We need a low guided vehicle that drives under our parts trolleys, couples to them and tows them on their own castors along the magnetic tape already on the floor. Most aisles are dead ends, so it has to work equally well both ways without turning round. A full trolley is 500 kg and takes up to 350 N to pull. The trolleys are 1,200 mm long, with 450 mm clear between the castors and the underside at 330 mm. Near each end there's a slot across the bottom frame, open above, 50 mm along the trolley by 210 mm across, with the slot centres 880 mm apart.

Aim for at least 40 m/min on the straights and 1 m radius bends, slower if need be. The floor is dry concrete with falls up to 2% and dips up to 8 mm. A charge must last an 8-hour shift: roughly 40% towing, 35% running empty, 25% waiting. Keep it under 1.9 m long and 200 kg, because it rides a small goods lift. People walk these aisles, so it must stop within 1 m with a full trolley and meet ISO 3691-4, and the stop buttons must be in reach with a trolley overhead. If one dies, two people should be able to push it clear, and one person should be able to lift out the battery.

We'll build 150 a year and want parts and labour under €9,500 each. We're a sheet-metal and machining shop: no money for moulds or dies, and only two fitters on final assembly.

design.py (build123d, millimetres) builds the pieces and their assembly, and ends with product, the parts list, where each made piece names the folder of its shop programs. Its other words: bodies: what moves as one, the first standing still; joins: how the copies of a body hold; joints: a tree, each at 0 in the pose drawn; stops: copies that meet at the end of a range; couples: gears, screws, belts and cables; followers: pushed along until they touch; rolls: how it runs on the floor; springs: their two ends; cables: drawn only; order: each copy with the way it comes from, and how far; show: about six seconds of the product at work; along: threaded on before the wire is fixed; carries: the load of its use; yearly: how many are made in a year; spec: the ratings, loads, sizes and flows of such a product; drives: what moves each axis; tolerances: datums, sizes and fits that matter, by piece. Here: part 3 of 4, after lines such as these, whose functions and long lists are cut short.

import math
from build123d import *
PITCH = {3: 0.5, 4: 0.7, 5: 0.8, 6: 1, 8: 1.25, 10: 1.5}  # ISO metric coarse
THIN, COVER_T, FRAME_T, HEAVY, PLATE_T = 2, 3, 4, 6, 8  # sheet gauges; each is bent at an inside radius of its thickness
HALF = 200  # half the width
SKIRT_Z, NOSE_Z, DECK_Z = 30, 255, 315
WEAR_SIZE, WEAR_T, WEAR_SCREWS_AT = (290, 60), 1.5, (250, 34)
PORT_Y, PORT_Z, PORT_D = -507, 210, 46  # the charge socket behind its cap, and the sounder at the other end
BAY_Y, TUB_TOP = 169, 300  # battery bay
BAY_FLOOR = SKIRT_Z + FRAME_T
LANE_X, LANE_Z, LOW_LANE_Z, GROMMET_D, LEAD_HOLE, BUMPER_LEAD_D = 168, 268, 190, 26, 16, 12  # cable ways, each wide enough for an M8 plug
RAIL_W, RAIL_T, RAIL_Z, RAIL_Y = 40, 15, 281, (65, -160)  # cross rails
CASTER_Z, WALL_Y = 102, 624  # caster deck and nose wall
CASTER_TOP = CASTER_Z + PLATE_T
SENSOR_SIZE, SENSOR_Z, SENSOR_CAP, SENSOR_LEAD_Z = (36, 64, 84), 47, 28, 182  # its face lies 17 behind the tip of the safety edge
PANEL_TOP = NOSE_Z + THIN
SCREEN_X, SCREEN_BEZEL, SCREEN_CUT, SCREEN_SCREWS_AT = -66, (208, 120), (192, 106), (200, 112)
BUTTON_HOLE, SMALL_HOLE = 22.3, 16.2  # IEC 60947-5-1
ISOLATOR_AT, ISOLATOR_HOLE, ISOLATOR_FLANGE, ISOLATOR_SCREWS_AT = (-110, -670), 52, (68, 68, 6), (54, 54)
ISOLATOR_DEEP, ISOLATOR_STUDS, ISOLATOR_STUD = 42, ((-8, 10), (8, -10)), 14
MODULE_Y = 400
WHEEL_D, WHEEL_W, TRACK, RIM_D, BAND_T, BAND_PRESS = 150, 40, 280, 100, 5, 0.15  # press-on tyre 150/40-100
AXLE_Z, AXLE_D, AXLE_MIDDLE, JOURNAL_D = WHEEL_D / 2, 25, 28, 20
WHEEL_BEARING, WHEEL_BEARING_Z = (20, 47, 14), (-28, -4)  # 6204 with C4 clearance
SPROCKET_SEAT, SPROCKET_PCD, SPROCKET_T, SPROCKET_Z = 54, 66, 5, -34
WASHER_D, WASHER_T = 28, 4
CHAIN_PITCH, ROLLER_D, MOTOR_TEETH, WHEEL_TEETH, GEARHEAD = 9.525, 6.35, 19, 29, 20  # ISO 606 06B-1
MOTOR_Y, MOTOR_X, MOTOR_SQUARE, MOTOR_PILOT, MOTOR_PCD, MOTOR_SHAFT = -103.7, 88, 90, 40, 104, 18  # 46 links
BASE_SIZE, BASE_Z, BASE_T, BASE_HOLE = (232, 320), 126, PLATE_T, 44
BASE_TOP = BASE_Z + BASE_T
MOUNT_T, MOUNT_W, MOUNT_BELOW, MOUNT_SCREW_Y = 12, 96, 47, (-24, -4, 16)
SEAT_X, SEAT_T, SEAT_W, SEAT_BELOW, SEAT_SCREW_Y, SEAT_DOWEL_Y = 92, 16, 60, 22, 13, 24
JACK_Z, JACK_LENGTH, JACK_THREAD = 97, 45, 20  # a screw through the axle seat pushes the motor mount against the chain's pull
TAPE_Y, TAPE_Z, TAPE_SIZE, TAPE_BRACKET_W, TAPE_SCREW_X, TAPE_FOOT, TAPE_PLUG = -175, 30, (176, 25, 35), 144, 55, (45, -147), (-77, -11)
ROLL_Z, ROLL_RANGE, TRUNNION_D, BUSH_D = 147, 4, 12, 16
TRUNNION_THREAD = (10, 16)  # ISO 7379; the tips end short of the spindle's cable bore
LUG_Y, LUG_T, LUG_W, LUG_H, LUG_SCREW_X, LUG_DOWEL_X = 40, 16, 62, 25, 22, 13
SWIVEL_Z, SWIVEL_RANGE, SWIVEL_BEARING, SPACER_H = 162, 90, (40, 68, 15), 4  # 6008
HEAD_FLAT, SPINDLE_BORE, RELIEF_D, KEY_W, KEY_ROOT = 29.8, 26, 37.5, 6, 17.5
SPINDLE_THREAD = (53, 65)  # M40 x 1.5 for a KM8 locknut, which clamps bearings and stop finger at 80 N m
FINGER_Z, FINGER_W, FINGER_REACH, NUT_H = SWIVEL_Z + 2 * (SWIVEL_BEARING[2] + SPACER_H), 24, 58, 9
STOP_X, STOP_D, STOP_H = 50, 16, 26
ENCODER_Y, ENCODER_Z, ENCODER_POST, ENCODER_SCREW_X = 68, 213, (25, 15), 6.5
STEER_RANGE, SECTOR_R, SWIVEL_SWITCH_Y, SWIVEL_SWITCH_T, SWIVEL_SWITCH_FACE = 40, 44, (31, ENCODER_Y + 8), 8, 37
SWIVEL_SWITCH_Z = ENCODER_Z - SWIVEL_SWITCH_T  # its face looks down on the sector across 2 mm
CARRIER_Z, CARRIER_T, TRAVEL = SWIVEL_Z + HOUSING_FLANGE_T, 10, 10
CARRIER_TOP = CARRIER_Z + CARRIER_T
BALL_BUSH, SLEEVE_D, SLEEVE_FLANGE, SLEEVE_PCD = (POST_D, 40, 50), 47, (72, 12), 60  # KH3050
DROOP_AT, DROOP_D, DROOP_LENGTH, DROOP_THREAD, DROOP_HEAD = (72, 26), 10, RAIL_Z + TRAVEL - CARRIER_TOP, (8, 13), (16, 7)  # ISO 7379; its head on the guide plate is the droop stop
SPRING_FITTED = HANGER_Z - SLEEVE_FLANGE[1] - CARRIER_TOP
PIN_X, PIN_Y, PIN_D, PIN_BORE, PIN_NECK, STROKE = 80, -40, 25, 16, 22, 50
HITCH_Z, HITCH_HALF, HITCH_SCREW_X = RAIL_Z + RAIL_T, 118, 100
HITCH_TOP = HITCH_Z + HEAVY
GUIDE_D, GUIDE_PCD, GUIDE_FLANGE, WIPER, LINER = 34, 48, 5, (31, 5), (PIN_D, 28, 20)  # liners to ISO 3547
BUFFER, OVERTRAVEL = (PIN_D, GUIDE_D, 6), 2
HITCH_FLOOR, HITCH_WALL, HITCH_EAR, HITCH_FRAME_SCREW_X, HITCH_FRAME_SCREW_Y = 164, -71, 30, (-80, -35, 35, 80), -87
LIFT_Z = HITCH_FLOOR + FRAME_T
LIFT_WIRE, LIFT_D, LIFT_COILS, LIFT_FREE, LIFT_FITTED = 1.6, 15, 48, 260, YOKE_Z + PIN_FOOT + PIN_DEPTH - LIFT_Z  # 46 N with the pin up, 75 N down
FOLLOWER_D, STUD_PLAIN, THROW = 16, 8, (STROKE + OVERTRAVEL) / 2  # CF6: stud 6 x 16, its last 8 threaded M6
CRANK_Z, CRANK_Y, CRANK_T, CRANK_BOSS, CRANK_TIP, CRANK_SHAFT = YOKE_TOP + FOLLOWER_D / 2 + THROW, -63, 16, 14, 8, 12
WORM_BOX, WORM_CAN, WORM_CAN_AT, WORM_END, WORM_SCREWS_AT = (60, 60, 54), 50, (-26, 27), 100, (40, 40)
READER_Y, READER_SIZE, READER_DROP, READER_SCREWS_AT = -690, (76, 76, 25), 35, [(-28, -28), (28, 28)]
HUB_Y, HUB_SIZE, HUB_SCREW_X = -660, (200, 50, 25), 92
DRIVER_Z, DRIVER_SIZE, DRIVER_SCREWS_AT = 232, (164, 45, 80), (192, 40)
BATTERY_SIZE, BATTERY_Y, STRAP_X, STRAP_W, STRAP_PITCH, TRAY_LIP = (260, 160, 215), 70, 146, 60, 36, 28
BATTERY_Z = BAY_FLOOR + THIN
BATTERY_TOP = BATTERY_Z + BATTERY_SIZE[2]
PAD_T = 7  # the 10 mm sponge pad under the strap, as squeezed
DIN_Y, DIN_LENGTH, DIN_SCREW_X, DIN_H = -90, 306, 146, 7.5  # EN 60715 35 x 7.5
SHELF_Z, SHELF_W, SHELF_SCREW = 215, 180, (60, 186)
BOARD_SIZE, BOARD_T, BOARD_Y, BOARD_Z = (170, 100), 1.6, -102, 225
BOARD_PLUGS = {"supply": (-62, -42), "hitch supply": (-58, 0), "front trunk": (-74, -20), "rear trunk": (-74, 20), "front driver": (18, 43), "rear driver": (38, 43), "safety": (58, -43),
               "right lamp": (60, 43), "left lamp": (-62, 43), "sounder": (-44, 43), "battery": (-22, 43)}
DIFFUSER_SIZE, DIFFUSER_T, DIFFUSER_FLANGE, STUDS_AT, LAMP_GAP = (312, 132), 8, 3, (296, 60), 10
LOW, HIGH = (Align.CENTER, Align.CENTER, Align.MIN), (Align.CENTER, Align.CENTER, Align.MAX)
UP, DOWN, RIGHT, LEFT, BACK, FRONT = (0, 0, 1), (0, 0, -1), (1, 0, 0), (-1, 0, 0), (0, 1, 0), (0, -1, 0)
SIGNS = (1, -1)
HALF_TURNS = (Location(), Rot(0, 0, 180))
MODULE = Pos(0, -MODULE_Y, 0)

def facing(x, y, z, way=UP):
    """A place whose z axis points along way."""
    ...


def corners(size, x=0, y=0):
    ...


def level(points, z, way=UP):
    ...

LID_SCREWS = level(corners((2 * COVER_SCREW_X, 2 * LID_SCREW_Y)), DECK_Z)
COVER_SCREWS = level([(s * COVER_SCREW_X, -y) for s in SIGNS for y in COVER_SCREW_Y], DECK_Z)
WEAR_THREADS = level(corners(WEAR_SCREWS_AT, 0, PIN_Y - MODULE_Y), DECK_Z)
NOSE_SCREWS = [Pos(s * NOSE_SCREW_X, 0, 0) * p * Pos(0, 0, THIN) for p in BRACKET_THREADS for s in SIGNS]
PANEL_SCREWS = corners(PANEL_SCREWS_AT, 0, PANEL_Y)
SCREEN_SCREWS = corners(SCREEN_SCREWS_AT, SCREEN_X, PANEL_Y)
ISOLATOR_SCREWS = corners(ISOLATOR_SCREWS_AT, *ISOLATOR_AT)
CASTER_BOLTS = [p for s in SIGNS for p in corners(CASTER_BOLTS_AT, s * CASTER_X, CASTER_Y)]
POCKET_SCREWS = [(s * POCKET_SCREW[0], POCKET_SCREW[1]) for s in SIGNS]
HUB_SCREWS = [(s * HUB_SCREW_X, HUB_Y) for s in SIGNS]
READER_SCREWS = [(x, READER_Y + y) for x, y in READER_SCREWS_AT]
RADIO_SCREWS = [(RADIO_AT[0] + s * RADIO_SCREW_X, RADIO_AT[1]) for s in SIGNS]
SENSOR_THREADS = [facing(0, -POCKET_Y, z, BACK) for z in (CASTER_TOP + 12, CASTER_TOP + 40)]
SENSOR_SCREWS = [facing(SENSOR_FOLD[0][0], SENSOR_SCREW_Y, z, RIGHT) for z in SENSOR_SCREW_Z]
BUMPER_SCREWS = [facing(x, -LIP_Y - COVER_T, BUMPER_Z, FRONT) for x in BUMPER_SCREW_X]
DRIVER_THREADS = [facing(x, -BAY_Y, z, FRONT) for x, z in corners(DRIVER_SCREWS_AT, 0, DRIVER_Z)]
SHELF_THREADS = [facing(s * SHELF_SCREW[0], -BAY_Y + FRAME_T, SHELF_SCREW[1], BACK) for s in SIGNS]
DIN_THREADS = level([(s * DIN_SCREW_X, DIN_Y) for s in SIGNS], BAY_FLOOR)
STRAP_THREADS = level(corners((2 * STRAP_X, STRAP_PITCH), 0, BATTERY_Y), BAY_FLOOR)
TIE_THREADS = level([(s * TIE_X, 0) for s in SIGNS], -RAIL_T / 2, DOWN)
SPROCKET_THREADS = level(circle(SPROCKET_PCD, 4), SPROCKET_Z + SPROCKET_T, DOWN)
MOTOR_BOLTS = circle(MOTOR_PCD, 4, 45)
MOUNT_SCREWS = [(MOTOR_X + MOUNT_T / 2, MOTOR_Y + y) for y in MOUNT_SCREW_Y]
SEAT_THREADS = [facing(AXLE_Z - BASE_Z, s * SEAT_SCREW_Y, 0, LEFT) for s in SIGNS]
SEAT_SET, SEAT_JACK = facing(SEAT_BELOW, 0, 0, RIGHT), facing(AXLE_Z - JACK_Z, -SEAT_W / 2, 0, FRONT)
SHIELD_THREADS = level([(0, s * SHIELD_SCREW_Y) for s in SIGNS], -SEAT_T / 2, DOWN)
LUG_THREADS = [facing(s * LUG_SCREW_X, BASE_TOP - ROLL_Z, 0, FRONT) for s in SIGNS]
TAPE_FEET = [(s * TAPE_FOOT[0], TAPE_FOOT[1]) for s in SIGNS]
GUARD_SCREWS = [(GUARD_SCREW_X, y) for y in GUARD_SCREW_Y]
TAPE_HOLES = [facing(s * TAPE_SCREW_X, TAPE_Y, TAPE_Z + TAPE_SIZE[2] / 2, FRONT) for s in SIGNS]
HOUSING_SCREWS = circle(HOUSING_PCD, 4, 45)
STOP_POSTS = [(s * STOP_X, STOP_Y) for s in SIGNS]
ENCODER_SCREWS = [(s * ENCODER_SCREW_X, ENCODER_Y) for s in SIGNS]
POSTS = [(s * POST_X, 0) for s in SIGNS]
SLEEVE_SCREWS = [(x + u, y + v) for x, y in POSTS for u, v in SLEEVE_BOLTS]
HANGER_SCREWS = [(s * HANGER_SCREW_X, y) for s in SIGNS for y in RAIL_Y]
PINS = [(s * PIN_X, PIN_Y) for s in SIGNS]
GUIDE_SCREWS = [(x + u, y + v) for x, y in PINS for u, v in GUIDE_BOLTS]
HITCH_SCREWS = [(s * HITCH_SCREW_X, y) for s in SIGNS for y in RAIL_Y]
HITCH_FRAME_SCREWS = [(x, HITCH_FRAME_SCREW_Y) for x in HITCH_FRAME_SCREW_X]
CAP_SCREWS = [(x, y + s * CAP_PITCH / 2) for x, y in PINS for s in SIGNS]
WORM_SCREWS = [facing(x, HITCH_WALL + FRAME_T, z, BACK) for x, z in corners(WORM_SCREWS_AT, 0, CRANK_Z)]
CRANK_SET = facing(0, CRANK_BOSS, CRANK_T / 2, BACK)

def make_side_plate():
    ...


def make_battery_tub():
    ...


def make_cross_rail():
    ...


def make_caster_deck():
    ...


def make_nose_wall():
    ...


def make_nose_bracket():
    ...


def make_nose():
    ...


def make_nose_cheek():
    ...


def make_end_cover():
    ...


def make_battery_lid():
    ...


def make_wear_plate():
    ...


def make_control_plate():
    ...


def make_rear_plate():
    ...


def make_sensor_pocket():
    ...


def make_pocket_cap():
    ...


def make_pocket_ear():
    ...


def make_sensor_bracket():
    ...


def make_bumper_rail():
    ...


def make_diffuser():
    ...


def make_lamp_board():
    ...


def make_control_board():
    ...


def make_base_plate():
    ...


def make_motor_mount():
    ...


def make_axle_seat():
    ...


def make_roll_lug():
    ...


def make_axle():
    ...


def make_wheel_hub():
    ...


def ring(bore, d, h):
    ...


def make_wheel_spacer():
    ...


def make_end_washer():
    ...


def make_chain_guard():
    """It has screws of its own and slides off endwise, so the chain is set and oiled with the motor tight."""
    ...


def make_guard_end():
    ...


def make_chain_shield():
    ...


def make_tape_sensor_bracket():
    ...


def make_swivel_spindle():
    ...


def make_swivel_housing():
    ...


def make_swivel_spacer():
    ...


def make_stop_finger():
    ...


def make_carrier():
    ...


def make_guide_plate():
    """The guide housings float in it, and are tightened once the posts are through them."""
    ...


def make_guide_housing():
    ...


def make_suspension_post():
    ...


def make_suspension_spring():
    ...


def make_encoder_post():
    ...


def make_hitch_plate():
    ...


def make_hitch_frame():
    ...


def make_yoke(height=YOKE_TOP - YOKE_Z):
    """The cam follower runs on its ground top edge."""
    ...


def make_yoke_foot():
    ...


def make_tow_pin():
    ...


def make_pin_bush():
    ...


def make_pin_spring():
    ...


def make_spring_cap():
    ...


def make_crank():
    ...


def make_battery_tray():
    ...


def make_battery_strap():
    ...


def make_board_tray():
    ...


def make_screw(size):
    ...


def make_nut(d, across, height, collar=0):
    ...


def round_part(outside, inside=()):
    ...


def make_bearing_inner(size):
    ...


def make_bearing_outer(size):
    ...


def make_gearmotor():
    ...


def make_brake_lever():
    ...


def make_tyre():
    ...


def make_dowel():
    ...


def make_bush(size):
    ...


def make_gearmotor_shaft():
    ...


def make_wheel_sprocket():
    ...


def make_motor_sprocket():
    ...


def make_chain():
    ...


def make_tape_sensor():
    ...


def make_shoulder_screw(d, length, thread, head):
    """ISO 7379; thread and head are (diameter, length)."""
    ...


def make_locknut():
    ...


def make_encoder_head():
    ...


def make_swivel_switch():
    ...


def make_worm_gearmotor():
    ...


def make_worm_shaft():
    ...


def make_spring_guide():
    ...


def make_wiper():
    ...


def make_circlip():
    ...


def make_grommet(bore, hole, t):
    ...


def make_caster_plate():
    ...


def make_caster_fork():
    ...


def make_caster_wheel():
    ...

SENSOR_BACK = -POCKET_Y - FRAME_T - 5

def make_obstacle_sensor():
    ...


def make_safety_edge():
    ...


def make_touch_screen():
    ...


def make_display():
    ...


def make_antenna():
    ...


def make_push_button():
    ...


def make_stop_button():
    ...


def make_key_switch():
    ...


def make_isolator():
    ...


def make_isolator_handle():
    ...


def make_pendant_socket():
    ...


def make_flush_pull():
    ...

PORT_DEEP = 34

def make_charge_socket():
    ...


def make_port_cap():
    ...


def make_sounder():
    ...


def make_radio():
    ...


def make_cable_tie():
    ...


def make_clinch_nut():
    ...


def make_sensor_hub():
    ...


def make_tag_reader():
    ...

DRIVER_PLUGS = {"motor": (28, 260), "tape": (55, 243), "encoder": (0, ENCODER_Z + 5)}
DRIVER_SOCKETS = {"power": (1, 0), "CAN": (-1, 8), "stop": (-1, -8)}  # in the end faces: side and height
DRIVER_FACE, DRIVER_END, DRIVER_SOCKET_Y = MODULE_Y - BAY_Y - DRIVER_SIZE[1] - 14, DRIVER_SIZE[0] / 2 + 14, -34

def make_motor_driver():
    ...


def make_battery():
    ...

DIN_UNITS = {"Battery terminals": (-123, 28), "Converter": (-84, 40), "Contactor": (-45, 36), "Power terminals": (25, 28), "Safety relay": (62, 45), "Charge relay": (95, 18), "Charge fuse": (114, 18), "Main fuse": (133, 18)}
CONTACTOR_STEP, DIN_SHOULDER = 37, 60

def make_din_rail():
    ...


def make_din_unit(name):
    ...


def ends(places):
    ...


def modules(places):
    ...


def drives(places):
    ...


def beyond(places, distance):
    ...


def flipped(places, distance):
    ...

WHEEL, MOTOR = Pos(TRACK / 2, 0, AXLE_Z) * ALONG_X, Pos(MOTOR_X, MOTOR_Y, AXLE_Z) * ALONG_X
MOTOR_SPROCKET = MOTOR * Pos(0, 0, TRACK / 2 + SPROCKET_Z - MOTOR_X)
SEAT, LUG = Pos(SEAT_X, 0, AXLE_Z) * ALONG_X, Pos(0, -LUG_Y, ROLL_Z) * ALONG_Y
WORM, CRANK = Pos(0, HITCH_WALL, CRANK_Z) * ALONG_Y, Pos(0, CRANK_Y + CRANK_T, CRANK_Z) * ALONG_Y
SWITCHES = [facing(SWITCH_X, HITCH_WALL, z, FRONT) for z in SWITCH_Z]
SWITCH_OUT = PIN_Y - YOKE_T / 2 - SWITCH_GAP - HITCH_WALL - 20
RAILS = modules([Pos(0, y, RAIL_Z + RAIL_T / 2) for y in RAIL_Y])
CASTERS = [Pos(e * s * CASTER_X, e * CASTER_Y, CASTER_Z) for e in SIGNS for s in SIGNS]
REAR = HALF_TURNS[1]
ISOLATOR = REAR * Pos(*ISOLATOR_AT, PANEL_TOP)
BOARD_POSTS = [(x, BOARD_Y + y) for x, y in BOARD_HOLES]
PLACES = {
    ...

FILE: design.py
    "Pin switch": modules(beyond(SWITCHES, -SWITCH_OUT)),
    "Switch nut": modules(SWITCHES + flipped(SWITCHES, -FRAME_T)),
    "Battery tray": [Pos(0, BATTERY_Y, 0)],
    "Battery": [Pos(0, BATTERY_Y, BATTERY_Z)],
    "Battery pad": [Pos(0, BATTERY_Y, BATTERY_TOP)],
    "Battery strap": [Pos(0, BATTERY_Y, 0)],
    "DIN rail": [Pos(0, DIN_Y, BAY_FLOOR)],
    **{name: [Pos(x + CONTACTOR_STEP * k, DIN_Y, BAY_FLOOR) for k in range(1 + (name == "Contactor"))] for name, (x, _) in DIN_UNITS.items()},
    "Board tray": [Location()],
    "Board standoff": level(BOARD_POSTS, SHELF_Z - THIN),
    "Control board": [Pos(0, BOARD_Y, BOARD_Z)],
}

SCREWS = {
    "Cover screw": ("ISO10642 M4x8", ends(COVER_SCREWS) + LID_SCREWS),
    "Wear plate screw": ("ISO7380 M3x5", ends(beyond(WEAR_THREADS, WEAR_T))),
    "Nose screw": ("ISO7380 M5x8", ends(NOSE_SCREWS)),
    "Panel screw": ("ISO7380 M4x8", ends(level(PANEL_SCREWS, PANEL_TOP))),
    "Isolator screw": ("ISO7380 M4x16", [REAR * p for p in level(ISOLATOR_SCREWS, PANEL_TOP + ISOLATOR_FLANGE[2])]),
    "Screen screw": ("ISO7380 M3x6", level(SCREEN_SCREWS, NOSE_Z, DOWN)),
    "Bumper screw": ("ISO10642 M4x12", ends(BUMPER_SCREWS)),
    "Pocket screw": ("ISO7380 M5x10", ends(level(POCKET_SCREWS, CASTER_TOP + FRAME_T))),
    "Sensor bracket screw": ("ISO7380 M4x6", ends(beyond(SENSOR_THREADS, THIN))),
    "Sensor screw": ("ISO7380 M4x10", ends(SENSOR_SCREWS)),
    "Caster bolt": ("ISO4017 M8x12", ends(level(CASTER_BOLTS, CASTER_Z - 4, DOWN))),
    "Hub screw": ("ISO4762 M5x30", ends(level(HUB_SCREWS, CASTER_TOP + HUB_SIZE[2]))),
    "Reader screw": ("ISO4762 M5x65", level(READER_SCREWS, CASTER_Z - READER_DROP - READER_SIZE[2], DOWN)),
    "Radio screw": ("ISO7380 M5x8", level(RADIO_SCREWS, CASTER_TOP + THIN)),
    "Tie screw": ("ISO7380 M4x8", [rail * p for rail in RAILS for p in beyond(TIE_THREADS, 2)]),

    "Shield screw": ("ISO7380 M4x8", drives([SEAT * p for p in beyond(SHIELD_THREADS, THIN)])),
    "Driver screw": ("ISO7380 M4x8", ends(beyond(DRIVER_THREADS, 4))),
    "Seat screw": ("ISO7380 M8x20", drives([SEAT * p for p in beyond(SEAT_THREADS, BASE_T)])),
    "Axle set screw": ("ISO4026 M8x10", drives(SEAT * SEAT_SET * Pos(0, 0, AXLE_D / 2 + 10 - SEAT_BELOW - 0.02))),
    "Lug screw": ("ISO4762 M6x20", drives([LUG * p for p in beyond(LUG_THREADS, BASE_T)])),
    "Axle screw": ("ISO7380 M8x20", drives(WHEEL * Pos(0, 0, WHEEL_BEARING_Z[1] + WHEEL_BEARING[2] + WASHER_T))),
    "Sprocket screw": ("ISO7380 M5x12", drives([WHEEL * p for p in beyond(SPROCKET_THREADS, SPROCKET_T)])),
    "Sprocket set screw": ("ISO4026 M6x8", drives(MOTOR_SPROCKET * facing(-19.5, 0, 12, LEFT))),
    "Motor screw": ("ISO4762 M8x20", drives([MOTOR * p for p in level(MOTOR_BOLTS, MOUNT_T - 8)])),
    "Mount screw": ("ISO4762 M6x20", drives(level(MOUNT_SCREWS, BASE_TOP + 1.6))),
    "Jack screw": (f"ISO4026 M6x{JACK_LENGTH}", drives(facing(SEAT_X, MOTOR_Y + MOUNT_W / 2 + JACK_LENGTH, JACK_Z, BACK))),
    "Guard screw": ("ISO7380 M5x10", drives(level(GUARD_SCREWS, BASE_TOP + THIN))),
    "Tape bracket screw": ("ISO7380 M5x10", drives(level(TAPE_FEET, BASE_TOP + COVER_T))),
    "Tape sensor screw": ("ISO4762 M4x35", drives(beyond(TAPE_HOLES, TAPE_SIZE[1]))),
    "Housing screw": ("ISO4762 M6x18", modules(level(HOUSING_SCREWS, CARRIER_TOP))),
    "Encoder screw": ("ISO4762 M4x50", modules(level(ENCODER_SCREWS, ENCODER_Z + 10))),
    "Swivel stop screw": ("ISO4762 M8x35", modules(level(STOP_POSTS, CARRIER_TOP + STOP_H))),
    "Post screw": ("ISO7380 M8x20", modules(level(POSTS, CARRIER_Z - WASHER_T, DOWN))),
    "Guide housing screw": ("ISO4762 M6x18", modules(level(SLEEVE_SCREWS, RAIL_Z))),
    "Guide plate screw": ("ISO4762 M8x25", modules(level(HANGER_SCREWS, HITCH_Z))),
    "Hitch screw": ("ISO7380 M8x20", modules(level(HITCH_SCREWS, HITCH_TOP))),
    "Hitch frame screw": ("ISO7380 M5x10", modules(level(HITCH_FRAME_SCREWS, HITCH_TOP))),
    "Bush screw": ("ISO7380 M5x12", modules(level(GUIDE_SCREWS, HITCH_TOP + GUIDE_FLANGE))),
    "Spring cap screw": ("ISO7380 M4x6", modules(level(CAP_SCREWS, HITCH_FLOOR - COVER_T, DOWN))),
    "Hitch motor screw": ("ISO7380 M5x12", modules(WORM_SCREWS)),
    "Crank set screw": ("ISO4026 M5x8", modules(CRANK * CRANK_SET)),
    "Strap screw": ("ISO7380 M4x10", beyond(STRAP_THREADS, THIN + COVER_T)),
    "DIN rail screw": ("ISO7380 M4x6", beyond(DIN_THREADS, 1)),
    "Board tray screw": ("ISO7380 M4x6", beyond(SHELF_THREADS, THIN)),
    "Board screw": ("ISO7380 M3x6", level(BOARD_POSTS, BOARD_Z + BOARD_T)),
}
PLACES.update({name: places for name, (_, places) in SCREWS.items()})


def placed(name, piece=None):
    piece = piece or make_screw(SCREWS[name][0])
    return [place * piece for place in PLACES[name]]


if __name__ == "__main__":
    assembly = Compound(children=[
        *placed("Battery tub", make_battery_tub()),  # Battery tub
        *placed("Side plate", make_side_plate()),  # Side plate
        *placed("Cross rail", make_cross_rail()),  # Cross rail
        *placed("Caster deck", make_caster_deck()),  # Caster deck
        *placed("Nose wall", make_nose_wall()),  # Nose wall
        *placed("Nose bracket", make_nose_bracket()),  # Nose bracket
        *placed("Nose", make_nose()),  # Nose
        *placed("Nose cheek", make_nose_cheek()),  # Nose cheek
        *placed("End cover", make_end_cover()),  # End cover
        *placed("Battery lid", make_battery_lid()),  # Battery lid
        *placed("Flush pull", make_flush_pull()),  # Flush pull
        *placed("Wear plate", make_wear_plate()),  # Wear plate
        *placed("Control plate", make_control_plate()),  # Control plate
        *placed("Rear plate", make_rear_plate()),  # Rear plate
        *placed("Clinch nut", make_clinch_nut()),  # Clinch nut
        *placed("Bracket clinch nut", make_clinch_nut()),  # Bracket clinch nut
        *placed("Touch screen", make_touch_screen()),  # Touch screen
        *placed("Display", make_display()),  # Display
        *placed("Start button", make_push_button()),  # Start button
        *placed("Hold button", make_push_button()),  # Hold button
        *placed("Reset button", make_push_button()),  # Reset button
        *placed("Emergency stop button", make_stop_button()),  # Emergency stop button
        *placed("Stop collar", round_part([(56, 0), (56, 7), (52, 11)], [(BUTTON_HOLE, 0), (BUTTON_HOLE, THIN), (42, THIN), (46, 11)])),  # Stop collar
        *placed("Key switch", make_key_switch()),  # Key switch
        *placed("Isolator", make_isolator()),  # Isolator
        *placed("Isolator handle", make_isolator_handle()),  # Isolator handle
        *placed("Isolator nut", make_nut(4, 7, 3.2, 1.8)),  # Isolator nut
        *placed("Pendant socket", make_pendant_socket()),  # Pendant socket
        *placed("Antenna", make_antenna()),  # Antenna
        *placed("Radio", make_radio()),  # Radio
        *placed("Button nut", ring(22, 28, 6)),  # Button nut
        *placed("Socket nut", make_nut(16, 19, 4)),  # Socket nut
        *placed("Sensor pocket", make_sensor_pocket()),  # Sensor pocket
        *placed("Pocket cap", make_pocket_cap()),  # Pocket cap
        *placed("Pocket ear", make_pocket_ear()),  # Pocket ear
        *placed("Sensor bracket", make_sensor_bracket()),  # Sensor bracket
        *placed("Obstacle sensor", make_obstacle_sensor()),  # Obstacle sensor
        *placed("Sensor window", round_part([(34, 0), (34, SENSOR_CAP - 5), (28, SENSOR_CAP)])),  # Sensor window
        *placed("Bumper rail", make_bumper_rail()),  # Bumper rail
        *placed("Safety edge", make_safety_edge()),  # Safety edge
        *placed("Bumper nut", make_nut(4, 7, 3.2, 1.8)),  # Bumper nut
        *placed("Diffuser", make_diffuser()),  # Diffuser
        *placed("Lamp board", make_lamp_board()),  # Lamp board
        *placed("Lamp stud", round_part([(4, 0), (4, 24.5), (3.1, 25)])),  # Lamp stud
        *placed("Lamp spacer", ring(4.3, 8, LAMP_GAP)),  # Lamp spacer
        *placed("Lamp nut", make_nut(4, 7, 3.2, 1.8)),  # Lamp nut
        *placed("Charge socket", make_charge_socket()),  # Charge socket
        *placed("Sounder", make_sounder()),  # Sounder
        *placed("Port cap", make_port_cap()),  # Port cap
        *placed("Port nut", ring(PORT_D - 1, 56, 6)),  # Port nut
        *placed("Grommet", make_grommet(21, GROMMET_D, FRAME_T)),  # Grommet
        *placed("Deck grommet", make_grommet(12, LEAD_HOLE, PLATE_T)),  # Deck grommet
        *placed("Cable tie", make_cable_tie()),  # Cable tie
        *placed("Pocket grommet", make_grommet(12, LEAD_HOLE, THIN)),  # Pocket grommet
        *placed("Bumper lead bush", round_part([(BUMPER_LEAD_D + 0.3, -THIN - COVER_T), (BUMPER_LEAD_D + 0.3, 0), (15, 0), (15, 1)], [(5.5, -THIN - COVER_T), (5.5, 1)])),  # Bumper lead bush
        *placed("Caster plate", make_caster_plate()),  # Caster plate
        *placed("Caster fork", make_caster_fork()),  # Caster fork
        *placed("Caster wheel", make_caster_wheel()),  # Caster wheel
        *placed("Sensor hub", make_sensor_hub()),  # Sensor hub
        *placed("Tag reader", make_tag_reader()),  # Tag reader
        *placed("Reader spacer", ring(5.3, 12, READER_DROP)),  # Reader spacer
        *placed("Motor driver", make_motor_driver()),  # Motor driver
        *placed("Base plate", make_base_plate()),  # Base plate
        *placed("Axle seat", make_axle_seat()),  # Axle seat
        *placed("Seat dowel", make_dowel()),  # Seat dowel
        *placed("Lug dowel", make_dowel()),  # Lug dowel
        *placed("Axle", make_axle()),  # Axle
        *placed("Roll lug", make_roll_lug()),  # Roll lug
        *placed("Roll bush", round_part([(22, -2), (22, 0), (BUSH_D + 0.04, 0), (BUSH_D + 0.04, LUG_T)], [(TRUNNION_D, -2), (TRUNNION_D, LUG_T)])),  # Roll bush
        *placed("Trunnion screw", make_shoulder_screw(TRUNNION_D, 20, TRUNNION_THREAD, (18, 9))),  # Trunnion screw
        *placed("Wheel hub", make_wheel_hub()),  # Wheel hub
        *placed("Tyre", make_tyre()),  # Tyre
        *placed("Tyre band", ring(RIM_D, RIM_D + 2 * BAND_T, WHEEL_W)),  # Tyre band
        *placed("Wheel bearing inner", make_bearing_inner(WHEEL_BEARING)),  # Wheel bearing inner
        *placed("Wheel bearing outer", make_bearing_outer(WHEEL_BEARING)),  # Wheel bearing outer
        *placed("Wheel spacer", make_wheel_spacer()),  # Wheel spacer
        *placed("End washer", make_end_washer()),  # End washer
        *placed("Wheel sprocket", make_wheel_sprocket()),  # Wheel sprocket
        *placed("Chain", make_chain()),  # Chain
        *placed("Motor sprocket", make_motor_sprocket()),  # Motor sprocket
        *placed("Gearmotor", make_gearmotor()),  # Gearmotor
        *placed("Gearmotor shaft", make_gearmotor_shaft()),  # Gearmotor shaft
        *placed("Brake lever", make_brake_lever()),  # Brake lever
        *placed("Motor mount", make_motor_mount()),  # Motor mount
        *placed("Chain guard", make_chain_guard()),  # Chain guard
        *placed("Guard end", make_guard_end()),  # Guard end
        *placed("Chain shield", make_chain_shield()),  # Chain shield
        *placed("Tape sensor bracket", make_tape_sensor_bracket()),  # Tape sensor bracket
        *placed("Tape sensor", make_tape_sensor()),  # Tape sensor
        *placed("Swivel spindle", make_swivel_spindle()),  # Swivel spindle
        *placed("Spindle bush", round_part([(SPINDLE_BORE + 0.1, -8), (SPINDLE_BORE + 0.1, 0), (33, 0), (33, 2)], [(23, -8), (23, 0), (27, 2)])),  # Spindle bush
        *placed("Swivel housing", make_swivel_housing()),  # Swivel housing
        *placed("Swivel bearing inner", make_bearing_inner(SWIVEL_BEARING)),  # Swivel bearing inner
        *placed("Swivel bearing outer", make_bearing_outer(SWIVEL_BEARING)),  # Swivel bearing outer
        *placed("Swivel spacer", make_swivel_spacer()),  # Swivel spacer
        *placed("Stop finger", make_stop_finger()),  # Stop finger
        *placed("Locknut", make_locknut()),  # Locknut
        *placed("Encoder ring", ring(35, 53, 6)),  # Encoder ring
        *placed("Encoder head", make_encoder_head()),  # Encoder head
        *placed("Swivel switch", make_swivel_switch()),  # Swivel switch
        *placed("Encoder post", make_encoder_post()),  # Encoder post
        *placed("Stop post", ring(8.4, STOP_D, STOP_H)),  # Stop post
        *placed("Carrier", make_carrier()),  # Carrier
        *placed("Guide plate", make_guide_plate()),  # Guide plate
        *placed("Guide housing", make_guide_housing()),  # Guide housing
        *placed("Ball bush", make_bush(BALL_BUSH)),  # Ball bush
        *placed("Droop screw", make_shoulder_screw(DROOP_D, DROOP_LENGTH, DROOP_THREAD, DROOP_HEAD)),  # Droop screw
        *placed("Mount washer", ring(6.4, 12, 1.6)),  # Mount washer
        *placed("Suspension post", make_suspension_post()),  # Suspension post
        *placed("Suspension spring", make_suspension_spring()),  # Suspension spring
        *placed("Hitch plate", make_hitch_plate()),  # Hitch plate
        *placed("Hitch frame", make_hitch_frame()),  # Hitch frame
        *placed("Hitch motor", make_worm_gearmotor()),  # Hitch motor
        *placed("Hitch motor shaft", make_worm_shaft()),  # Hitch motor shaft
        *placed("Crank", make_crank()),  # Crank
        *placed("Cam follower", round_part([(6, -2 * STUD_PLAIN), (6, 0), (11, 0), (11, 0.6), (FOLLOWER_D, 0.6), (FOLLOWER_D, 11.6), (11, 11.6), (11, 12.2)])),  # Cam follower
        *placed("Yoke", make_yoke()),  # Yoke
        *placed("Yoke foot", make_yoke_foot()),  # Yoke foot
        *placed("Tow pin", make_tow_pin()),  # Tow pin
        *placed("Circlip", make_circlip()),  # Circlip
        *placed("Pin buffer", ring(*BUFFER)),  # Pin buffer
        *placed("Pin bush", make_pin_bush()),  # Pin bush
        *placed("Pin liner", make_bush(LINER)),  # Pin liner
        *placed("Wiper", make_wiper()),  # Wiper
        *placed("Pin spring", make_pin_spring()),  # Pin spring
        *placed("Spring guide", make_spring_guide()),  # Spring guide
        *placed("Spring cap", make_spring_cap()),  # Spring cap
        *placed("Pin switch", round_part([(8, -20), (8, 20), (6, 20), (6, 28)])),  # Pin switch
        *placed("Switch nut", make_nut(8, 13, 4)),  # Switch nut
        *placed("Battery tray", make_battery_tray()),  # Battery tray
        *placed("Battery", make_battery()),  # Battery
        *placed("Battery pad", Box(BATTERY_SIZE[0] - 20, STRAP_W, PAD_T, align=LOW)),  # Battery pad
        *placed("Battery strap", make_battery_strap()),  # Battery strap
        *placed("DIN rail", make_din_rail()),  # DIN rail
        *placed("Converter", make_din_unit("Converter")),  # Converter
        *placed("Main fuse", make_din_unit("Main fuse")),  # Main fuse
        *placed("Battery terminals", make_din_unit("Battery terminals")),  # Battery terminals
        *placed("Contactor", make_din_unit("Contactor")),  # Contactor
        *placed("Power terminals", make_din_unit("Power terminals")),  # Power terminals
        *placed("Safety relay", make_din_unit("Safety relay")),  # Safety relay
        *placed("Charge relay", make_din_unit("Charge relay")),  # Charge relay
        *placed("Charge fuse", make_din_unit("Charge fuse")),  # Charge fuse
        *placed("Board tray", make_board_tray()),  # Board tray
        *placed("Board standoff", ring(3, 4.2, BOARD_Z - SHELF_Z + THIN)),  # Board standoff
        *placed("Control board", make_control_board()),  # Control board
        *placed("Cover screw"),  # Cover screw
        *placed("Wear plate screw"),  # Wear plate screw
        *placed("Nose screw"),  # Nose screw
        *placed("Panel screw"),  # Panel screw
        *placed("Isolator screw"),  # Isolator screw
        *placed("Screen screw"),  # Screen screw
        *placed("Bumper screw"),  # Bumper screw
        *placed("Pocket screw"),  # Pocket screw
        *placed("Sensor bracket screw"),  # Sensor bracket screw
        *placed("Sensor screw"),  # Sensor screw
        *placed("Caster bolt"),  # Caster bolt
        *placed("Hub screw"),  # Hub screw
        *placed("Reader screw"),  # Reader screw
        *placed("Radio screw"),  # Radio screw
        *placed("Tie screw"),  # Tie screw
        *placed("Shield screw"),  # Shield screw
        *placed("Driver screw"),  # Driver screw
        *placed("Seat screw"),  # Seat screw
        *placed("Axle set screw"),  # Axle set screw
        *placed("Lug screw"),  # Lug screw
        *placed("Axle screw"),  # Axle screw
        *placed("Sprocket screw"),  # Sprocket screw
        *placed("Sprocket set screw"),  # Sprocket set screw
        *placed("Motor screw"),  # Motor screw
        *placed("Mount screw"),  # Mount screw
        *placed("Jack screw"),  # Jack screw
        *placed("Guard screw"),  # Guard screw
        *placed("Tape bracket screw"),  # Tape bracket screw
        *placed("Tape sensor screw"),  # Tape sensor screw
        *placed("Housing screw"),  # Housing screw
        *placed("Encoder screw"),  # Encoder screw
        *placed("Guide housing screw"),  # Guide housing screw
        *placed("Guide plate screw"),  # Guide plate screw
        *placed("Swivel stop screw"),  # Swivel stop screw
        *placed("Post screw"),  # Post screw
        *placed("Hitch screw"),  # Hitch screw
        *placed("Hitch frame screw"),  # Hitch frame screw
        *placed("Bush screw"),  # Bush screw
        *placed("Spring cap screw"),  # Spring cap screw
        *placed("Hitch motor screw"),  # Hitch motor screw
        *placed("Crank set screw"),  # Crank set screw
        *placed("Strap screw"),  # Strap screw
        *placed("DIN rail screw"),  # DIN rail screw
        *placed("Board tray screw"),  # Board tray screw
        *placed("Board screw"),  # Board screw
    ])


# ---------------------------------------------------------------- the product's lists
def every(*pieces):
    return [f"{name}-{k + 1}" for name in pieces for k in range(len(PLACES[name]))]


def share(k, parts, *pieces):
    """The k-th of so many equal shares of the pieces' copies: an end's, a drive's or a caster's."""
    return [copy for name in pieces for n in [len(PLACES[name]) // parts] for copy in every(name)[k * n:k * n + n]]


def made(name, material, finish, **more):
    return {name: {"folder": name.lower().replace(" ", "_"), "material": material, "finish": finish, **more}}


def bought(name, what, finish=None, grams=None, **more):
    return {name: {"bought": what, **({"finish": finish} if finish else {}), **({"grams": grams} if grams else {}), **more}}


def thread(male, d, pitch, start, end):
    return {"male": male, "d": d, "pitch": pitch, "from": list(start), "to": list(end)}


def on_axis(male, d, pitch, z0, z1):
    return [thread(male, d, pitch, (0, 0, z0), (0, 0, z1))]


def threads_at(places, d, depth):
    return [thread(False, d, PITCH[d], p.position, (p * Pos(0, 0, -depth)).position) for p in places]


STEEL, YELLOW, BLACK, ZINC, BLACKENED = "mild steel S235", "#f2b00e paint", "black paint", "zinc steel", "blackened steel"
PANEL_THREAD, SMALL_THREAD, PORT_THREAD = on_axis(True, 22, 1, 0, -18), on_axis(True, 16, 1, 0, -18), on_axis(True, PORT_D - 1, 1.5, 0, -16)
GEARMOTOR = "brushless gear motor 24 V 200 W, 150 rpm 10 N m at its output shaft, gearhead 20:1, 90 mm flange, Hall encoder, spring-applied brake 0.32 N m with a latching, monitored hand release"
WORM_MOTOR = "self-locking worm gear motor 24 V 36 W 15 rpm 8 N m, keyed 12 mm shaft, absolute angle sensor 0-10 V on its output, suppression capacitors"
SCREEN, CASTER, TYRE = "7-inch touch screen 24 V 6 W, RS-485", "swivel castor 75 mm, polyurethane wheel, 120 kg", "press-on tyre 150/40-100, cast polyurethane 92 Shore A bonded to a steel band"
BATTERY_SWITCH = "battery isolator switch 48 V 100 A, breaks under load, panel mount, two covered M8 studs, handle with detents and a padlock at off"
OBSTACLE, ENCODER = "infrared obstacle sensor 24 V 3 W, slow and stop fields to 3 m, four field sets chosen by two inputs", "magnetic ring encoder, absolute, 14 bit, 24 V"

IN_PLASTIC = ("Isolator screw", "Screen screw", "Sensor screw", "Hub screw", "Reader screw", "Encoder screw", "Board screw")  # thread lock would crack it

PIECES = {}
for entry in [
    *[made(name, STEEL, YELLOW) for name in ("Battery tub", "Side plate", "Cross rail", "Caster deck", "Nose wall", "Nose bracket", "Nose", "Nose cheek", "End cover", "Battery lid")],
    *[made(name, STEEL, BLACK) for name in ("Control plate", "Rear plate", "Sensor pocket", "Pocket cap", "Pocket ear", "Sensor bracket", "Chain shield")],
    *[made(name, "aluminium 5052-H32", BLACK) for name in ("Chain guard", "Guard end", "Tape sensor bracket")],
    *[made(name, STEEL, ZINC) for name in ("Guide plate", "Hitch plate", "Hitch frame", "Spring cap", "Stop finger", "Battery tray", "Battery strap", "Board tray")],
    *[made(name, "structural steel S355", ZINC) for name in ("Yoke", "Yoke foot")],
    *[made(name, STEEL, BLACKENED) for name in ("Base plate", "Carrier", "Axle seat", "Roll lug")],
    *[made(name, "steel C45", BLACKENED) for name in ("Wheel hub", "Swivel spindle", "Swivel housing", "Crank")],
    *[made(name, "free-cutting steel 11SMnPb30", BLACKENED) for name in ("Wheel spacer", "End washer", "Swivel spacer", "Pin bush")],
    *[made(name, "aluminium 6061-T6", "aluminium") for name in ("Motor mount", "Encoder post", "Guide housing")],
    *[made(name, "spring steel", "spring steel") for name in ("Suspension spring", "Pin spring")],
    *[made(name, "FR4", "green") for name in ("Control board", "Lamp board")],
    made("Axle", "alloy steel 42CrMo4", BLACKENED),
    *[made(name, "hardened shaft steel", "steel") for name in ("Tow pin", "Suspension post")],
    made("Wear plate", "stainless steel 304", "stainless steel"),
    made("Bumper rail", "aluminium 6063-T6", "aluminium"),
    made("Diffuser", "acrylic", "#62f57c plastic"),
    bought("Flush pull", "snap-in flush pull 22 x 64", "black plastic", 8, material="PA6", flexible=True),
    bought("Touch screen", SCREEN, "#9d9eb4 plastic", 520, threads=threads_at(level(corners(SCREEN_SCREWS_AT), 0, DOWN), 3, 5)),
    bought("Display", SCREEN, "#a9a6e0 plastic", 40),
    bought("Start button", "push button 22 mm, lit, 24 V", "#fff0b0 plastic", 30, threads=PANEL_THREAD),
    bought("Hold button", "push button 22 mm, 24 V", "black plastic", 30, threads=PANEL_THREAD),
    bought("Reset button", "push button 22 mm, metal, 24 V", "stainless steel", 30, threads=PANEL_THREAD),
    bought("Emergency stop button", "emergency stop button 22 mm, two break contacts, 24 V 3 A", "#b81d1d plastic", 55, threads=PANEL_THREAD),
    bought("Stop collar", "guard collar 56 mm for a 22 mm mushroom head", "#f0a070 plastic", 10),
    bought("Key switch", "key switch 22 mm, three positions (off, run, push), two contact blocks, 24 V 3 A", "black plastic", 45, threads=PANEL_THREAD),
    bought("Pendant socket", "panel socket GX16, 8 poles", "chrome", 20, threads=SMALL_THREAD),
    bought("Antenna", "outside stub antenna 2.4 GHz, panel mount M16", "black plastic", 25, threads=SMALL_THREAD),
    bought("Radio", "serial WLAN client 24 V 2 W, RS-485, SMA connector for an outside antenna", "#30343a paint", 130),
    bought("Button nut", "panel nut M22x1", "black plastic", 3, threads=on_axis(False, 22, 1, 0, 6)),
    bought("Socket nut", "panel nut M16x1", "chrome", 4, threads=on_axis(False, 16, 1, 0, 4)),
    bought("Obstacle sensor", OBSTACLE, "black plastic", 220, threads=threads_at([Pos(0, -SENSOR_BACK, -SENSOR_Z) * p for p in beyond(SENSOR_SCREWS, -FRAME_T)], 4, 8)),
    bought("Sensor window", OBSTACLE, "#55565c plastic", 20),
    bought("Safety edge", "safety edge 400 mm with a clip-in foot, 24 V, four-wire contact strip, switches at 5 mm", "black rubber", 150, material="rubber EPDM"),
    bought("Lamp spacer", "nylon spacer 4.3 x 8 x 10", "white plastic", material="PA6"),
    bought("Reader spacer", "nylon spacer 5.3 x 12 x 35", "white plastic", material="PA6"),
    bought("Charge socket", "charge socket 29 V 30 A with two pilot contacts, panel mount M45", "#3a2a10 plastic", 70, threads=PORT_THREAD),
    bought("Sounder", "sounder 24 V 2 W, panel mount M45", "#3a2a10 plastic", 60, threads=PORT_THREAD),
    bought("Port cap", "push-in cap for a 36 mm socket", "#f2b00e plastic", 3),
    bought("Port nut", "panel nut M45x1.5", "black plastic", 6, threads=on_axis(False, PORT_D - 1, 1.5, 0, 6)),
    bought("Grommet", "cable grommet 21 x 26 x 4", "black rubber", material="rubber EPDM"),
    bought("Deck grommet", "cable grommet 12 x 16 x 8", "black rubber", material="rubber EPDM"),
    bought("Cable tie", "cable tie with a screw mount, M4", "white plastic", material="PA6"),
    bought("Pocket grommet", "cable grommet 12 x 16 x 2", "black rubber", material="rubber EPDM"),
    bought("Bumper lead bush", "slit push-in cable bush 5.5 x 12 x 5", "black rubber", material="rubber EPDM"),
    bought("Caster plate", CASTER, ZINC, 300), bought("Caster fork", CASTER, ZINC, 330), bought("Caster wheel", CASTER, "#232326 plastic", 220),
    bought("Sensor hub", "junction box 24 V 4 A, 14 M8 sockets of up to 8 poles and two trunk plugs, each pole on a terminal of its own", "#30343a plastic", 330),
    bought("Tag reader", "RFID reader 125 kHz, 24 V 2 W, RS-485", "#2b5fa8 plastic", 190),
    bought("Motor driver", "dual brushless driver 24 V 2 x 20 A peak, quick-stop input with a set ramp, two-channel safe torque off, brake outputs with a supply and a release input of their own, guide sensor and encoder inputs, CAN", "aluminium", 750),
    bought("Roll bush", "flanged sintered bronze bush 12 x 16 x 18", "bronze", material="sintered bronze"),
    bought("Trunnion screw", "shoulder screw ISO 7379 12 x 20, M10, thread lock", BLACKENED, threads=on_axis(True, 10, 1.5, 0, -TRUNNION_THREAD[1])),
    *[bought(name, "ball bearing 6204-2RS C4, 20 x 47 x 14", "steel") for name in ("Wheel bearing inner", "Wheel bearing outer")],
    bought("Swivel bearing inner", "ball bearing 6008-2RS, 40 x 68 x 15", "steel", 70), bought("Swivel bearing outer", "ball bearing 6008-2RS, 40 x 68 x 15", "steel", 120),
    bought("Wheel sprocket", "plate sprocket 06B-1, 29 teeth, bore 54, four bolt holes", BLACKENED, material="steel C45"),
    bought("Motor sprocket", "sprocket 06B-1, 19 teeth, bore 18 with keyway", BLACKENED, material="steel C45", threads=threads_at([facing(-20, 0, 12, LEFT)], 6, 8.3)),
    bought("Chain", "roller chain 06B-1, 9.525 mm pitch, 46 links", "steel", 180),
    bought("Gearmotor", GEARMOTOR, "#2a2c30 paint", 4400, threads=threads_at(level(MOTOR_BOLTS, 0), 8, 18)), bought("Gearmotor shaft", GEARMOTOR, "steel", 130),
    bought("Brake lever", GEARMOTOR, "#b81d1d paint", 25),
    bought("Tyre", TYRE, "#232326 plastic", material="TPU"), bought("Tyre band", TYRE, "steel", material=STEEL),
    bought("Seat dowel", "ISO2338 5x14"), bought("Lug dowel", "ISO2338 5x14"),
    bought("Spindle bush", "push-in nylon cable bush 23 x 26 x 8", "black plastic", material="PA6"),
    bought("Tape sensor", "magnetic tape guide sensor, 16 points, 24 V 1 W", "#2b5fa8 paint", 240),
    bought("Locknut", "bearing locknut KM8, M40x1.5, thread lock", "steel", threads=on_axis(False, 40, 1.5, 0, NUT_H)),
    bought("Encoder ring", "magnet ring 35 x 53 x 6 on a steel hub", "#55565c paint", 45), bought("Encoder head", ENCODER, "#2b5fa8 plastic", 25),
    bought("Swivel switch", "flat inductive proximity switch 45 x 25 x 8, metal case, flush, 24 V PNP, 4 mm", "zinc steel", 40),
    bought("Stop post", f"steel spacer sleeve 8.4 x {STOP_D} x {STOP_H}", ZINC, material="steel C45"),
    bought("Ball bush", "linear ball bearing KH3050-PP, 30 x 40 x 50, C0 2700 N, sealed and greased", "steel", 95),
    bought("Droop screw", f"shoulder screw ISO 7379 {DROOP_D} x {DROOP_LENGTH}, M8, thread lock", BLACKENED, threads=on_axis(True, 8, 1.25, 0, -DROOP_THREAD[1])),
    bought("Hitch motor", WORM_MOTOR, "aluminium", 1100, threads=threads_at(level(corners(WORM_SCREWS_AT), 0, DOWN), 5, 10)), bought("Hitch motor shaft", WORM_MOTOR, "steel", 45),
    bought("Cam follower", "needle cam follower CF6, 16 mm, M6 stud, thread lock", "steel", 19, threads=on_axis(True, 6, 1, -STUD_PLAIN, -2 * STUD_PLAIN)),
    bought("Circlip", "circlip DIN 471 22 x 1.2", BLACKENED, material="spring steel", flexible=True),
    bought("Pin buffer", "polyurethane damping washer 25 x 34 x 6, 90 Shore A", "black rubber", material="TPU"),
    bought("Pin liner", "wrapped plain bush 25 x 28 x 20, ISO 3547, steel with a PTFE lining", "bronze", 19),
    bought("Wiper", "press-in rod wiper 25 x 31 x 5, thin lip, drag under 10 N", "black rubber", material="rubber NBR"),
    bought("Spring guide", "headed pin ISO 2341 A 10 x 70", ZINC, material="free-cutting steel 11SMnPb30"),
    bought("Pin switch", "inductive proximity switch M8, 24 V, 3 mm", "chrome", 20, threads=on_axis(True, 8, 1, -20, 20)),
    bought("Battery", "LiFePO4 battery 25.6 V 60 Ah with BMS protection and thermistor, two top handles, SB50 plug", "#23262b plastic", 14000),
    bought("Battery pad", "self-adhesive sponge rubber strip 240 x 60 x 10", "black rubber", material="foam"),
    bought("DIN rail", "DIN rail 35 x 7.5, 306 long", ZINC),
    bought("Converter", "DC converter 18-36 V to 24 V 10 A with input fuse and remote on/off, DIN rail clip", "aluminium", 600),
    bought("Main fuse", "time-lag fuse 40 A 80 V in a holder, DIN rail clip", "#d8d8d2 plastic", 90),
    bought("Isolator", BATTERY_SWITCH, "black plastic", 190), bought("Isolator handle", BATTERY_SWITCH, "#b81d1d plastic", 25),
    bought("Contactor", "DC contactor 63 A, coil 24 V with diode, mirror contact, DIN rail clip", "#6a6e73 plastic", 420),
    *[bought(name, "two-pole distribution block 80 A, DIN rail clip", "#2b5fa8 plastic", 130) for name in ("Battery terminals", "Power terminals")],
    bought("Safety relay", "configurable two-channel safety relay 24 V, 20 inputs, six semiconductor outputs, two 8 A contacts, safe off-delay (SS1), DIN rail clip", "#f5d000 plastic", 320),
    bought("Charge relay", "two-pole DC relay 32 A, coil 24 V with diode, auxiliary contact, DIN rail clip", "#6a6e73 plastic", 130),
    bought("Charge fuse", "fuse 25 A 80 V in a holder, DIN rail clip", "#d8d8d2 plastic", 70),
    bought("Clinch nut", "CLINCH M4"), bought("Bracket clinch nut", "CLINCH M4"), bought("Mount washer", "ISO7089 M6"),
    bought("Lamp stud", "STUD M4x25", YELLOW), bought("Board standoff", "STANDOFF M3x12"),
    bought("Bumper nut", "ISO10511 M4"), bought("Lamp nut", "ISO10511 M4"), bought("Isolator nut", "ISO10511 M4"), bought("Switch nut", "ISO4035 M8x1"),
    *[bought(name, size + " with thread lock" * (name not in IN_PLASTIC), ZINC if name == "Sensor screw" else None) for name, (size, _) in SCREWS.items()],
]:
    PIECES.update(entry)
PIECES["Swivel spindle"]["threads"] = on_axis(True, 40, 1.5, *SPINDLE_THREAD)

END_NAMES = ("front", "rear")
CORNER_NAMES = ("front right", "front left", "rear left", "rear right")
CURVE_RADIUS = 800
CURVE_SWIVEL = round(math.degrees(math.asin(MODULE_Y / CURVE_RADIUS)))
WHEEL_RPM, WHEEL_RATIO = 98, GEARHEAD * WHEEL_TEETH / MOTOR_TEETH


def at(end, x, y, z):
    """A point given from the swivel axis of that end."""
    return list((HALF_TURNS[end] * MODULE * Pos(x, y, z)).position)


def toward(end, way):
    return [(1 - 2 * end) * way[0], (1 - 2 * end) * way[1], way[2]]


def hinge(name, on, point, axis, **more):
    return {"name": name, "type": "hinge", "on": on, "moves": name, "at": list(point), "axis": list(axis), **more}


BODIES, JOINTS, STOPS, COUPLES, FOLLOWERS, COILS, DRIVES, JOINS = {"frame": ["Battery tub-1"]}, [], [], [], [], [], [], []

for e, end in enumerate(END_NAMES):
    carrier, swivel, bogie, crank, pins = (f"{end} {link}" for link in ("carrier", "swivel", "bogie", "hitch crank", "tow pins"))
    n = e + 1
    BODIES[carrier] = share(e, 2, "Carrier", "Suspension post", "Post screw", "Droop screw", "Swivel housing", "Housing screw", "Swivel bearing outer", "Stop post", "Swivel stop screw",
                            "Encoder post", "Swivel switch", "Encoder head", "Encoder screw") + share(2 + e, 4, "End washer")
    BODIES[swivel] = share(e, 2, "Swivel spindle", "Spindle bush", "Swivel bearing inner", "Swivel spacer", "Stop finger", "Locknut", "Encoder ring", "Trunnion screw")
    BODIES[bogie] = share(e, 2, "Base plate", "Axle seat", "Seat screw", "Seat dowel", "Axle", "Axle set screw", "Roll lug", "Lug screw", "Lug dowel", "Roll bush", "Wheel bearing inner", "Wheel spacer", "Axle screw", "Chain", "Gearmotor",
                          "Motor mount", "Motor screw", "Mount screw", "Mount washer", "Jack screw", "Chain guard", "Guard end", "Guard screw", "Chain shield", "Shield screw",
                          "Tape sensor bracket", "Bracket clinch nut", "Tape bracket screw", "Tape sensor", "Tape sensor screw") + share(e, 4, "End washer")
    BODIES[crank] = share(e, 2, "Hitch motor shaft", "Crank", "Crank set screw", "Cam follower")
    BODIES[pins] = share(e, 2, "Yoke", "Yoke foot", "Tow pin", "Circlip", "Pin buffer")
    # The floor holds carrier and bogie against their springs and weight, and they droop only where it dips
    JOINTS += [
        {"name": carrier, "type": "slide", "on": "frame", "moves": carrier, "at": at(e, 0, 0, CARRIER_Z), "axis": list(UP), "range": [-TRAVEL, TRAVEL], "holds_by": "load"},
        hinge(swivel, carrier, at(e, 0, 0, CARRIER_Z), UP, range=[-SWIVEL_RANGE, SWIVEL_RANGE]),
        hinge(bogie, swivel, at(e, 0, 0, ROLL_Z), BACK, range=[-ROLL_RANGE, ROLL_RANGE], holds_by="load"),
        hinge(crank, "frame", at(e, 0, CRANK_Y, CRANK_Z), toward(e, BACK), range=[0, 180]),
        {"name": pins, "type": "slide", "on": "frame", "moves": pins, "at": at(e, 0, PIN_Y, HITCH_Z), "axis": list(UP), "range": [0, STROKE]},
    ]
    STOPS += [
        {"joint": carrier, "at": TRAVEL, "between": [f"Carrier-{n}", f"Guide housing-{2 * n}"]},
        {"joint": carrier, "at": -TRAVEL, "between": [f"Droop screw-{2 * n}", f"Guide plate-{n}"]},
        {"joint": swivel, "at": SWIVEL_RANGE, "between": [f"Stop finger-{n}", f"Stop post-{2 * n}"]},
        {"joint": swivel, "at": -SWIVEL_RANGE, "between": [f"Stop finger-{n}", f"Stop post-{2 * n - 1}"]},
        *[{"joint": bogie, "at": s * ROLL_RANGE, "between": [f"Base plate-{n}", f"Swivel spindle-{n}"]} for s in SIGNS],
        {"joint": pins, "at": STROKE, "between": [f"Pin buffer-{2 * n}", f"Pin bush-{2 * n}"]},
    ]
    FOLLOWERS.append({"joint": pins, "between": [f"Yoke-{n}", f"Cam follower-{n}"], "toward": 1})
    # Pulling the pins down under the full drawbar load takes 8.3 N m at mid-stroke, and 15 N m if their liners had worn through.
    DRIVES.append({"joint": crank, "by": [f"Hitch motor-{n}", f"Hitch motor shaft-{n}"], "rated": 8, "peak": 16, "speed": 90, "brake": True})
    COILS += [{"copy": copy, "from": [carrier, at(e, *p, CARRIER_TOP)], "to": ["frame", at(e, *p, CARRIER_TOP + SPRING_FITTED)]} for copy, p in zip(share(e, 2, "Suspension spring"), POSTS)]
    COILS += [{"copy": copy, "from": ["frame", at(e, *p, LIFT_Z)], "to": [pins, at(e, *p, LIFT_Z + LIFT_FITTED)]} for copy, p in zip(share(e, 2, "Pin spring"), PINS)]
    # MIG fillets and stitches on the frame, TIG corner seams on the noses
    JOINS += [[copy, side, "weld"] for copy in share(e, 2, "Cross rail", "Caster deck", "Nose wall") for side in every("Side plate")]
    JOINS += [[f"Side plate-{n}", "Battery tub-1", "weld"], *[[copy, f"Caster deck-{n}", "weld"] for copy in share(e, 2, "Nose wall", "Nose bracket")]]
    JOINS += [[copy, f"Nose-{n}", "weld"] for copy in share(e, 2, "Nose cheek")] + [[copy, f"Sensor pocket-{n}", "weld"] for copy in share(e, 2, "Pocket cap", "Pocket ear")]
    JOINS += [[copy, f"Yoke-{n}", "weld"] for copy in share(e, 2, "Yoke foot")]
    # Clinch nuts, studs and standoffs are pressed in until the sheet flows into their grooves
    JOINS += [[copy, f"{into}-{n}", "press"] for piece, into in (("Clinch nut", "Nose"), ("Lamp stud", "Side plate"), ("Swivel bearing outer", "Swivel housing"), ("Bumper lead bush", "Nose"),
                                                                ("Suspension post", "Carrier"), ("Spindle bush", "Swivel spindle"), ("Seat dowel", "Base plate"), ("Lug dowel", "Base plate")) for copy in share(e, 2, piece)]
    JOINS += [[f"Encoder ring-{n}", f"Swivel spindle-{n}", "glue"], [f"Safety edge-{n}", f"Bumper rail-{n}", "snap"], [f"Flush pull-{n}", "Battery lid-1", "snap"]]
for k, corner in enumerate(CORNER_NAMES):
    wheel, shaft, lever, fork, roller = (f"{corner} {link}" for link in ("wheel", "motor shaft", "brake lever", "caster", "caster wheel"))
    bogie, n = f"{END_NAMES[k // 2]} bogie", k + 1
    BODIES[wheel] = share(k, 4, "Wheel hub", "Tyre", "Tyre band", "Wheel bearing outer", "Wheel sprocket", "Sprocket screw")
    BODIES[shaft] = share(k, 4, "Gearmotor shaft", "Motor sprocket", "Sprocket set screw")
    BODIES[lever], BODIES[fork], BODIES[roller] = [f"Brake lever-{n}"], [f"Caster fork-{n}"], [f"Caster wheel-{n}"]
    JOINTS += [hinge(wheel, bogie, PLACES["Tyre"][k].position, RIGHT), hinge(shaft, bogie, PLACES["Gearmotor"][k].position, RIGHT),
               hinge(fork, "frame", CASTERS[k].position, UP), hinge(roller, fork, PLACES["Caster wheel"][k].position, RIGHT)]
    # A quarter turn of the lever, reached through the arch in the skirt, holds the brake off, so that a dead vehicle can be pushed.
    JOINTS.append(hinge(lever, bogie, PLACES["Brake lever"][k].position, -PLACES["Brake lever"][k].z_axis.direction, range=[0, 90], holds_by=[f"Gearmotor-{n}", f"Brake lever-{n}"]))
    STOPS += [{"joint": lever, "at": angle, "between": [f"Brake lever-{n}", f"Gearmotor-{n}"]} for angle in (0, 90)]
    COUPLES.append({"follows": shaft, "drive": wheel, "between": [f"Motor sprocket-{n}", f"Wheel sprocket-{n}"], "belt": f"Chain-{n}"})
    # The brake gives 130 N at a tyre that grips 165 N, so the wheel rolls on; the four hold the full trolley on a 5% slope (330 N).
    DRIVES.append({"joint": wheel, "by": [f"Gearmotor-{n}", f"Gearmotor shaft-{n}"], "rated": 14, "peak": 28, "speed": 6 * WHEEL_RPM, "brake": True})
    JOINS += [[copy, f"{into}-{n}", "press"] for piece, into in (("Tyre band", "Wheel hub"), ("Wheel bearing outer", "Wheel hub"), ("Ball bush", "Guide housing"), ("Pin liner", "Pin bush")) for copy in share(k, 4, piece)]
    JOINS += [[f"Roll bush-{n}", f"Roll lug-{n}", "press"], [f"Wiper-{n}", f"Pin bush-{n}", "press"], [f"Circlip-{n}", f"Tow pin-{n}", "snap"]]
    JOINS += [[f"Guard end-{n}", f"Chain guard-{n}", "weld"], *[[copy, f"Tape sensor bracket-{n}", "press"] for copy in share(k, 4, "Bracket clinch nut")]]
BODIES["isolator"] = ["Isolator handle-1"]
JOINTS.append(hinge("isolator", "frame", ISOLATOR.position, UP, range=[0, 90], holds_by=["Isolator-1", "Isolator handle-1"]))
STOPS += [{"joint": "isolator", "at": angle, "between": ["Isolator handle-1", "Isolator-1"]} for angle in (0, 90)]
JOINS += [["Port cap-1", "Charge socket-1", "press"]]
JOINS += [[copy, "Board tray-1", "press"] for copy in every("Board standoff")] + [[copy, "DIN rail-1", "clamp"] for copy in every(*DIN_UNITS)] + [["Battery pad-1", "Battery strap-1", "glue"]]


def cable(d, *way, finish="black rubber"):
    """A cable along straight runs between (body, point) corners, bent at a little over three diameters."""
    points, through = [Vector(p) for _, p in way], []
    heads = [(b - a).normalized() for a, b in zip(points, points[1:])]
    for k, (body, _) in enumerate(way):
        before, after = heads[max(k - 1, 0)], heads[min(k, len(heads) - 1)]
        back = 3.2 * d * math.tan(math.radians(before.get_angle(after)) / 2)
        for point, head in [(points[k] - before * back, before), (points[k] + after * back, after)][:1 + (back > 0.5)]:
            through.append([body, [round(v, 1) for v in point], [round(v, 3) for v in head]])
    return {"d": d, "finish": finish, "through": through}


def fixed(*points):
    return [("frame", p) for p in points]


def in_module(end, link, *points):
    return [(f"{END_NAMES[end]} {link}" if link else "frame", at(end, *p)) for p in points]


def in_nose(end, *points):
    return fixed(*[toward(end, p) for p in points])


def down_to(point, z):
    """The last corner and the end of a cable that comes down from height z."""
    return [(point[0], point[1], z), point]


def terminal(name, side, dx=0, row=35):
    return (DIN_UNITS[name][0] + dx, DIN_Y + row * side, BAY_FLOOR + DIN_SHOULDER)


def jumper(d, start, end, z, finish="black rubber"):
    return cable(d, *fixed(*down_to(start, z)[::-1], *down_to(end, z)), finish=finish)


def board_plug(name, z):
    x, y = BOARD_PLUGS[name]
    return down_to((x, BOARD_Y + y, BOARD_Z + BOARD_T + 5), z)


def along_wall(end, side, out=0):
    """From a nose hub through the nose wall's grommet on that side, and along the wall toward the battery bay."""
    x, hub_z, s = side * (LANE_X + out), CASTER_TOP + 13, 1 - 2 * end
    return fixed((side * (HUB_SIZE[0] / 2 + 15), s * (HUB_Y - 14), hub_z), (x, s * (HUB_Y - 14), hub_z), (x, s * (HUB_Y - 14), LOW_LANE_Z), (x, -s * 585, LOW_LANE_Z), (x, -s * 585, LANE_Z), (x + 4 * side * (side == s), -s * 300, LANE_Z))


def from_isolator(stud, x):
    """From one of its studs along the right wall, to beside the battery."""
    u, v, z = (ISOLATOR * Pos(*ISOLATOR_STUDS[stud], -ISOLATOR_DEEP - ISOLATOR_STUD)).position
    return fixed((u, v, z + 4), (x, v, LOW_LANE_Z), (x, 585, LOW_LANE_Z), (x, 585, LANE_Z), (x, 30, LANE_Z))


def from_swivel_switch(end):
    """Under the service loops and toward the grommet beside the driver, ending short of the battery bay."""
    z = SWIVEL_SWITCH_Z + SWIVEL_SWITCH_T / 2
    return in_module(end, "carrier", (0, SWIVEL_SWITCH_Y[1], z), (0, 95, z)) + in_module(end, "", (-80, 115, z - 15), (-LANE_X - 6, 150, DRIVER_Z))


def from_port(end):
    return in_nose(end, (HALF - PORT_DEEP, PORT_Y, PORT_Z), (118, PORT_Y, PORT_Z), (146, -452, 240), (LANE_X - 3, -415, LANE_Z - 3))


def from_driver(end, socket):
    """From a driver's end face out in line with the grommet beside it, to just outside the battery bay."""
    side, z = DRIVER_SOCKETS[socket]
    y = DRIVER_SOCKET_Y - BAY_Y
    return in_nose(end, (side * DRIVER_END, y, DRIVER_Z + z), (side * LANE_X, y, DRIVER_Z + z / 2))


def service_loop(end, side, plug, start):
    """From the top of the spindle's bore, out to the side and back to the driver; it is about 0.4 m long and takes up swivel and travel."""
    x, z = DRIVER_PLUGS[plug]
    return in_module(end, "", (*start, z), (side * 60, 50, z), (side * 140, 88, z), (side * 140, 142, z), (side * x, 142, z), (side * x, DRIVER_FACE, z))
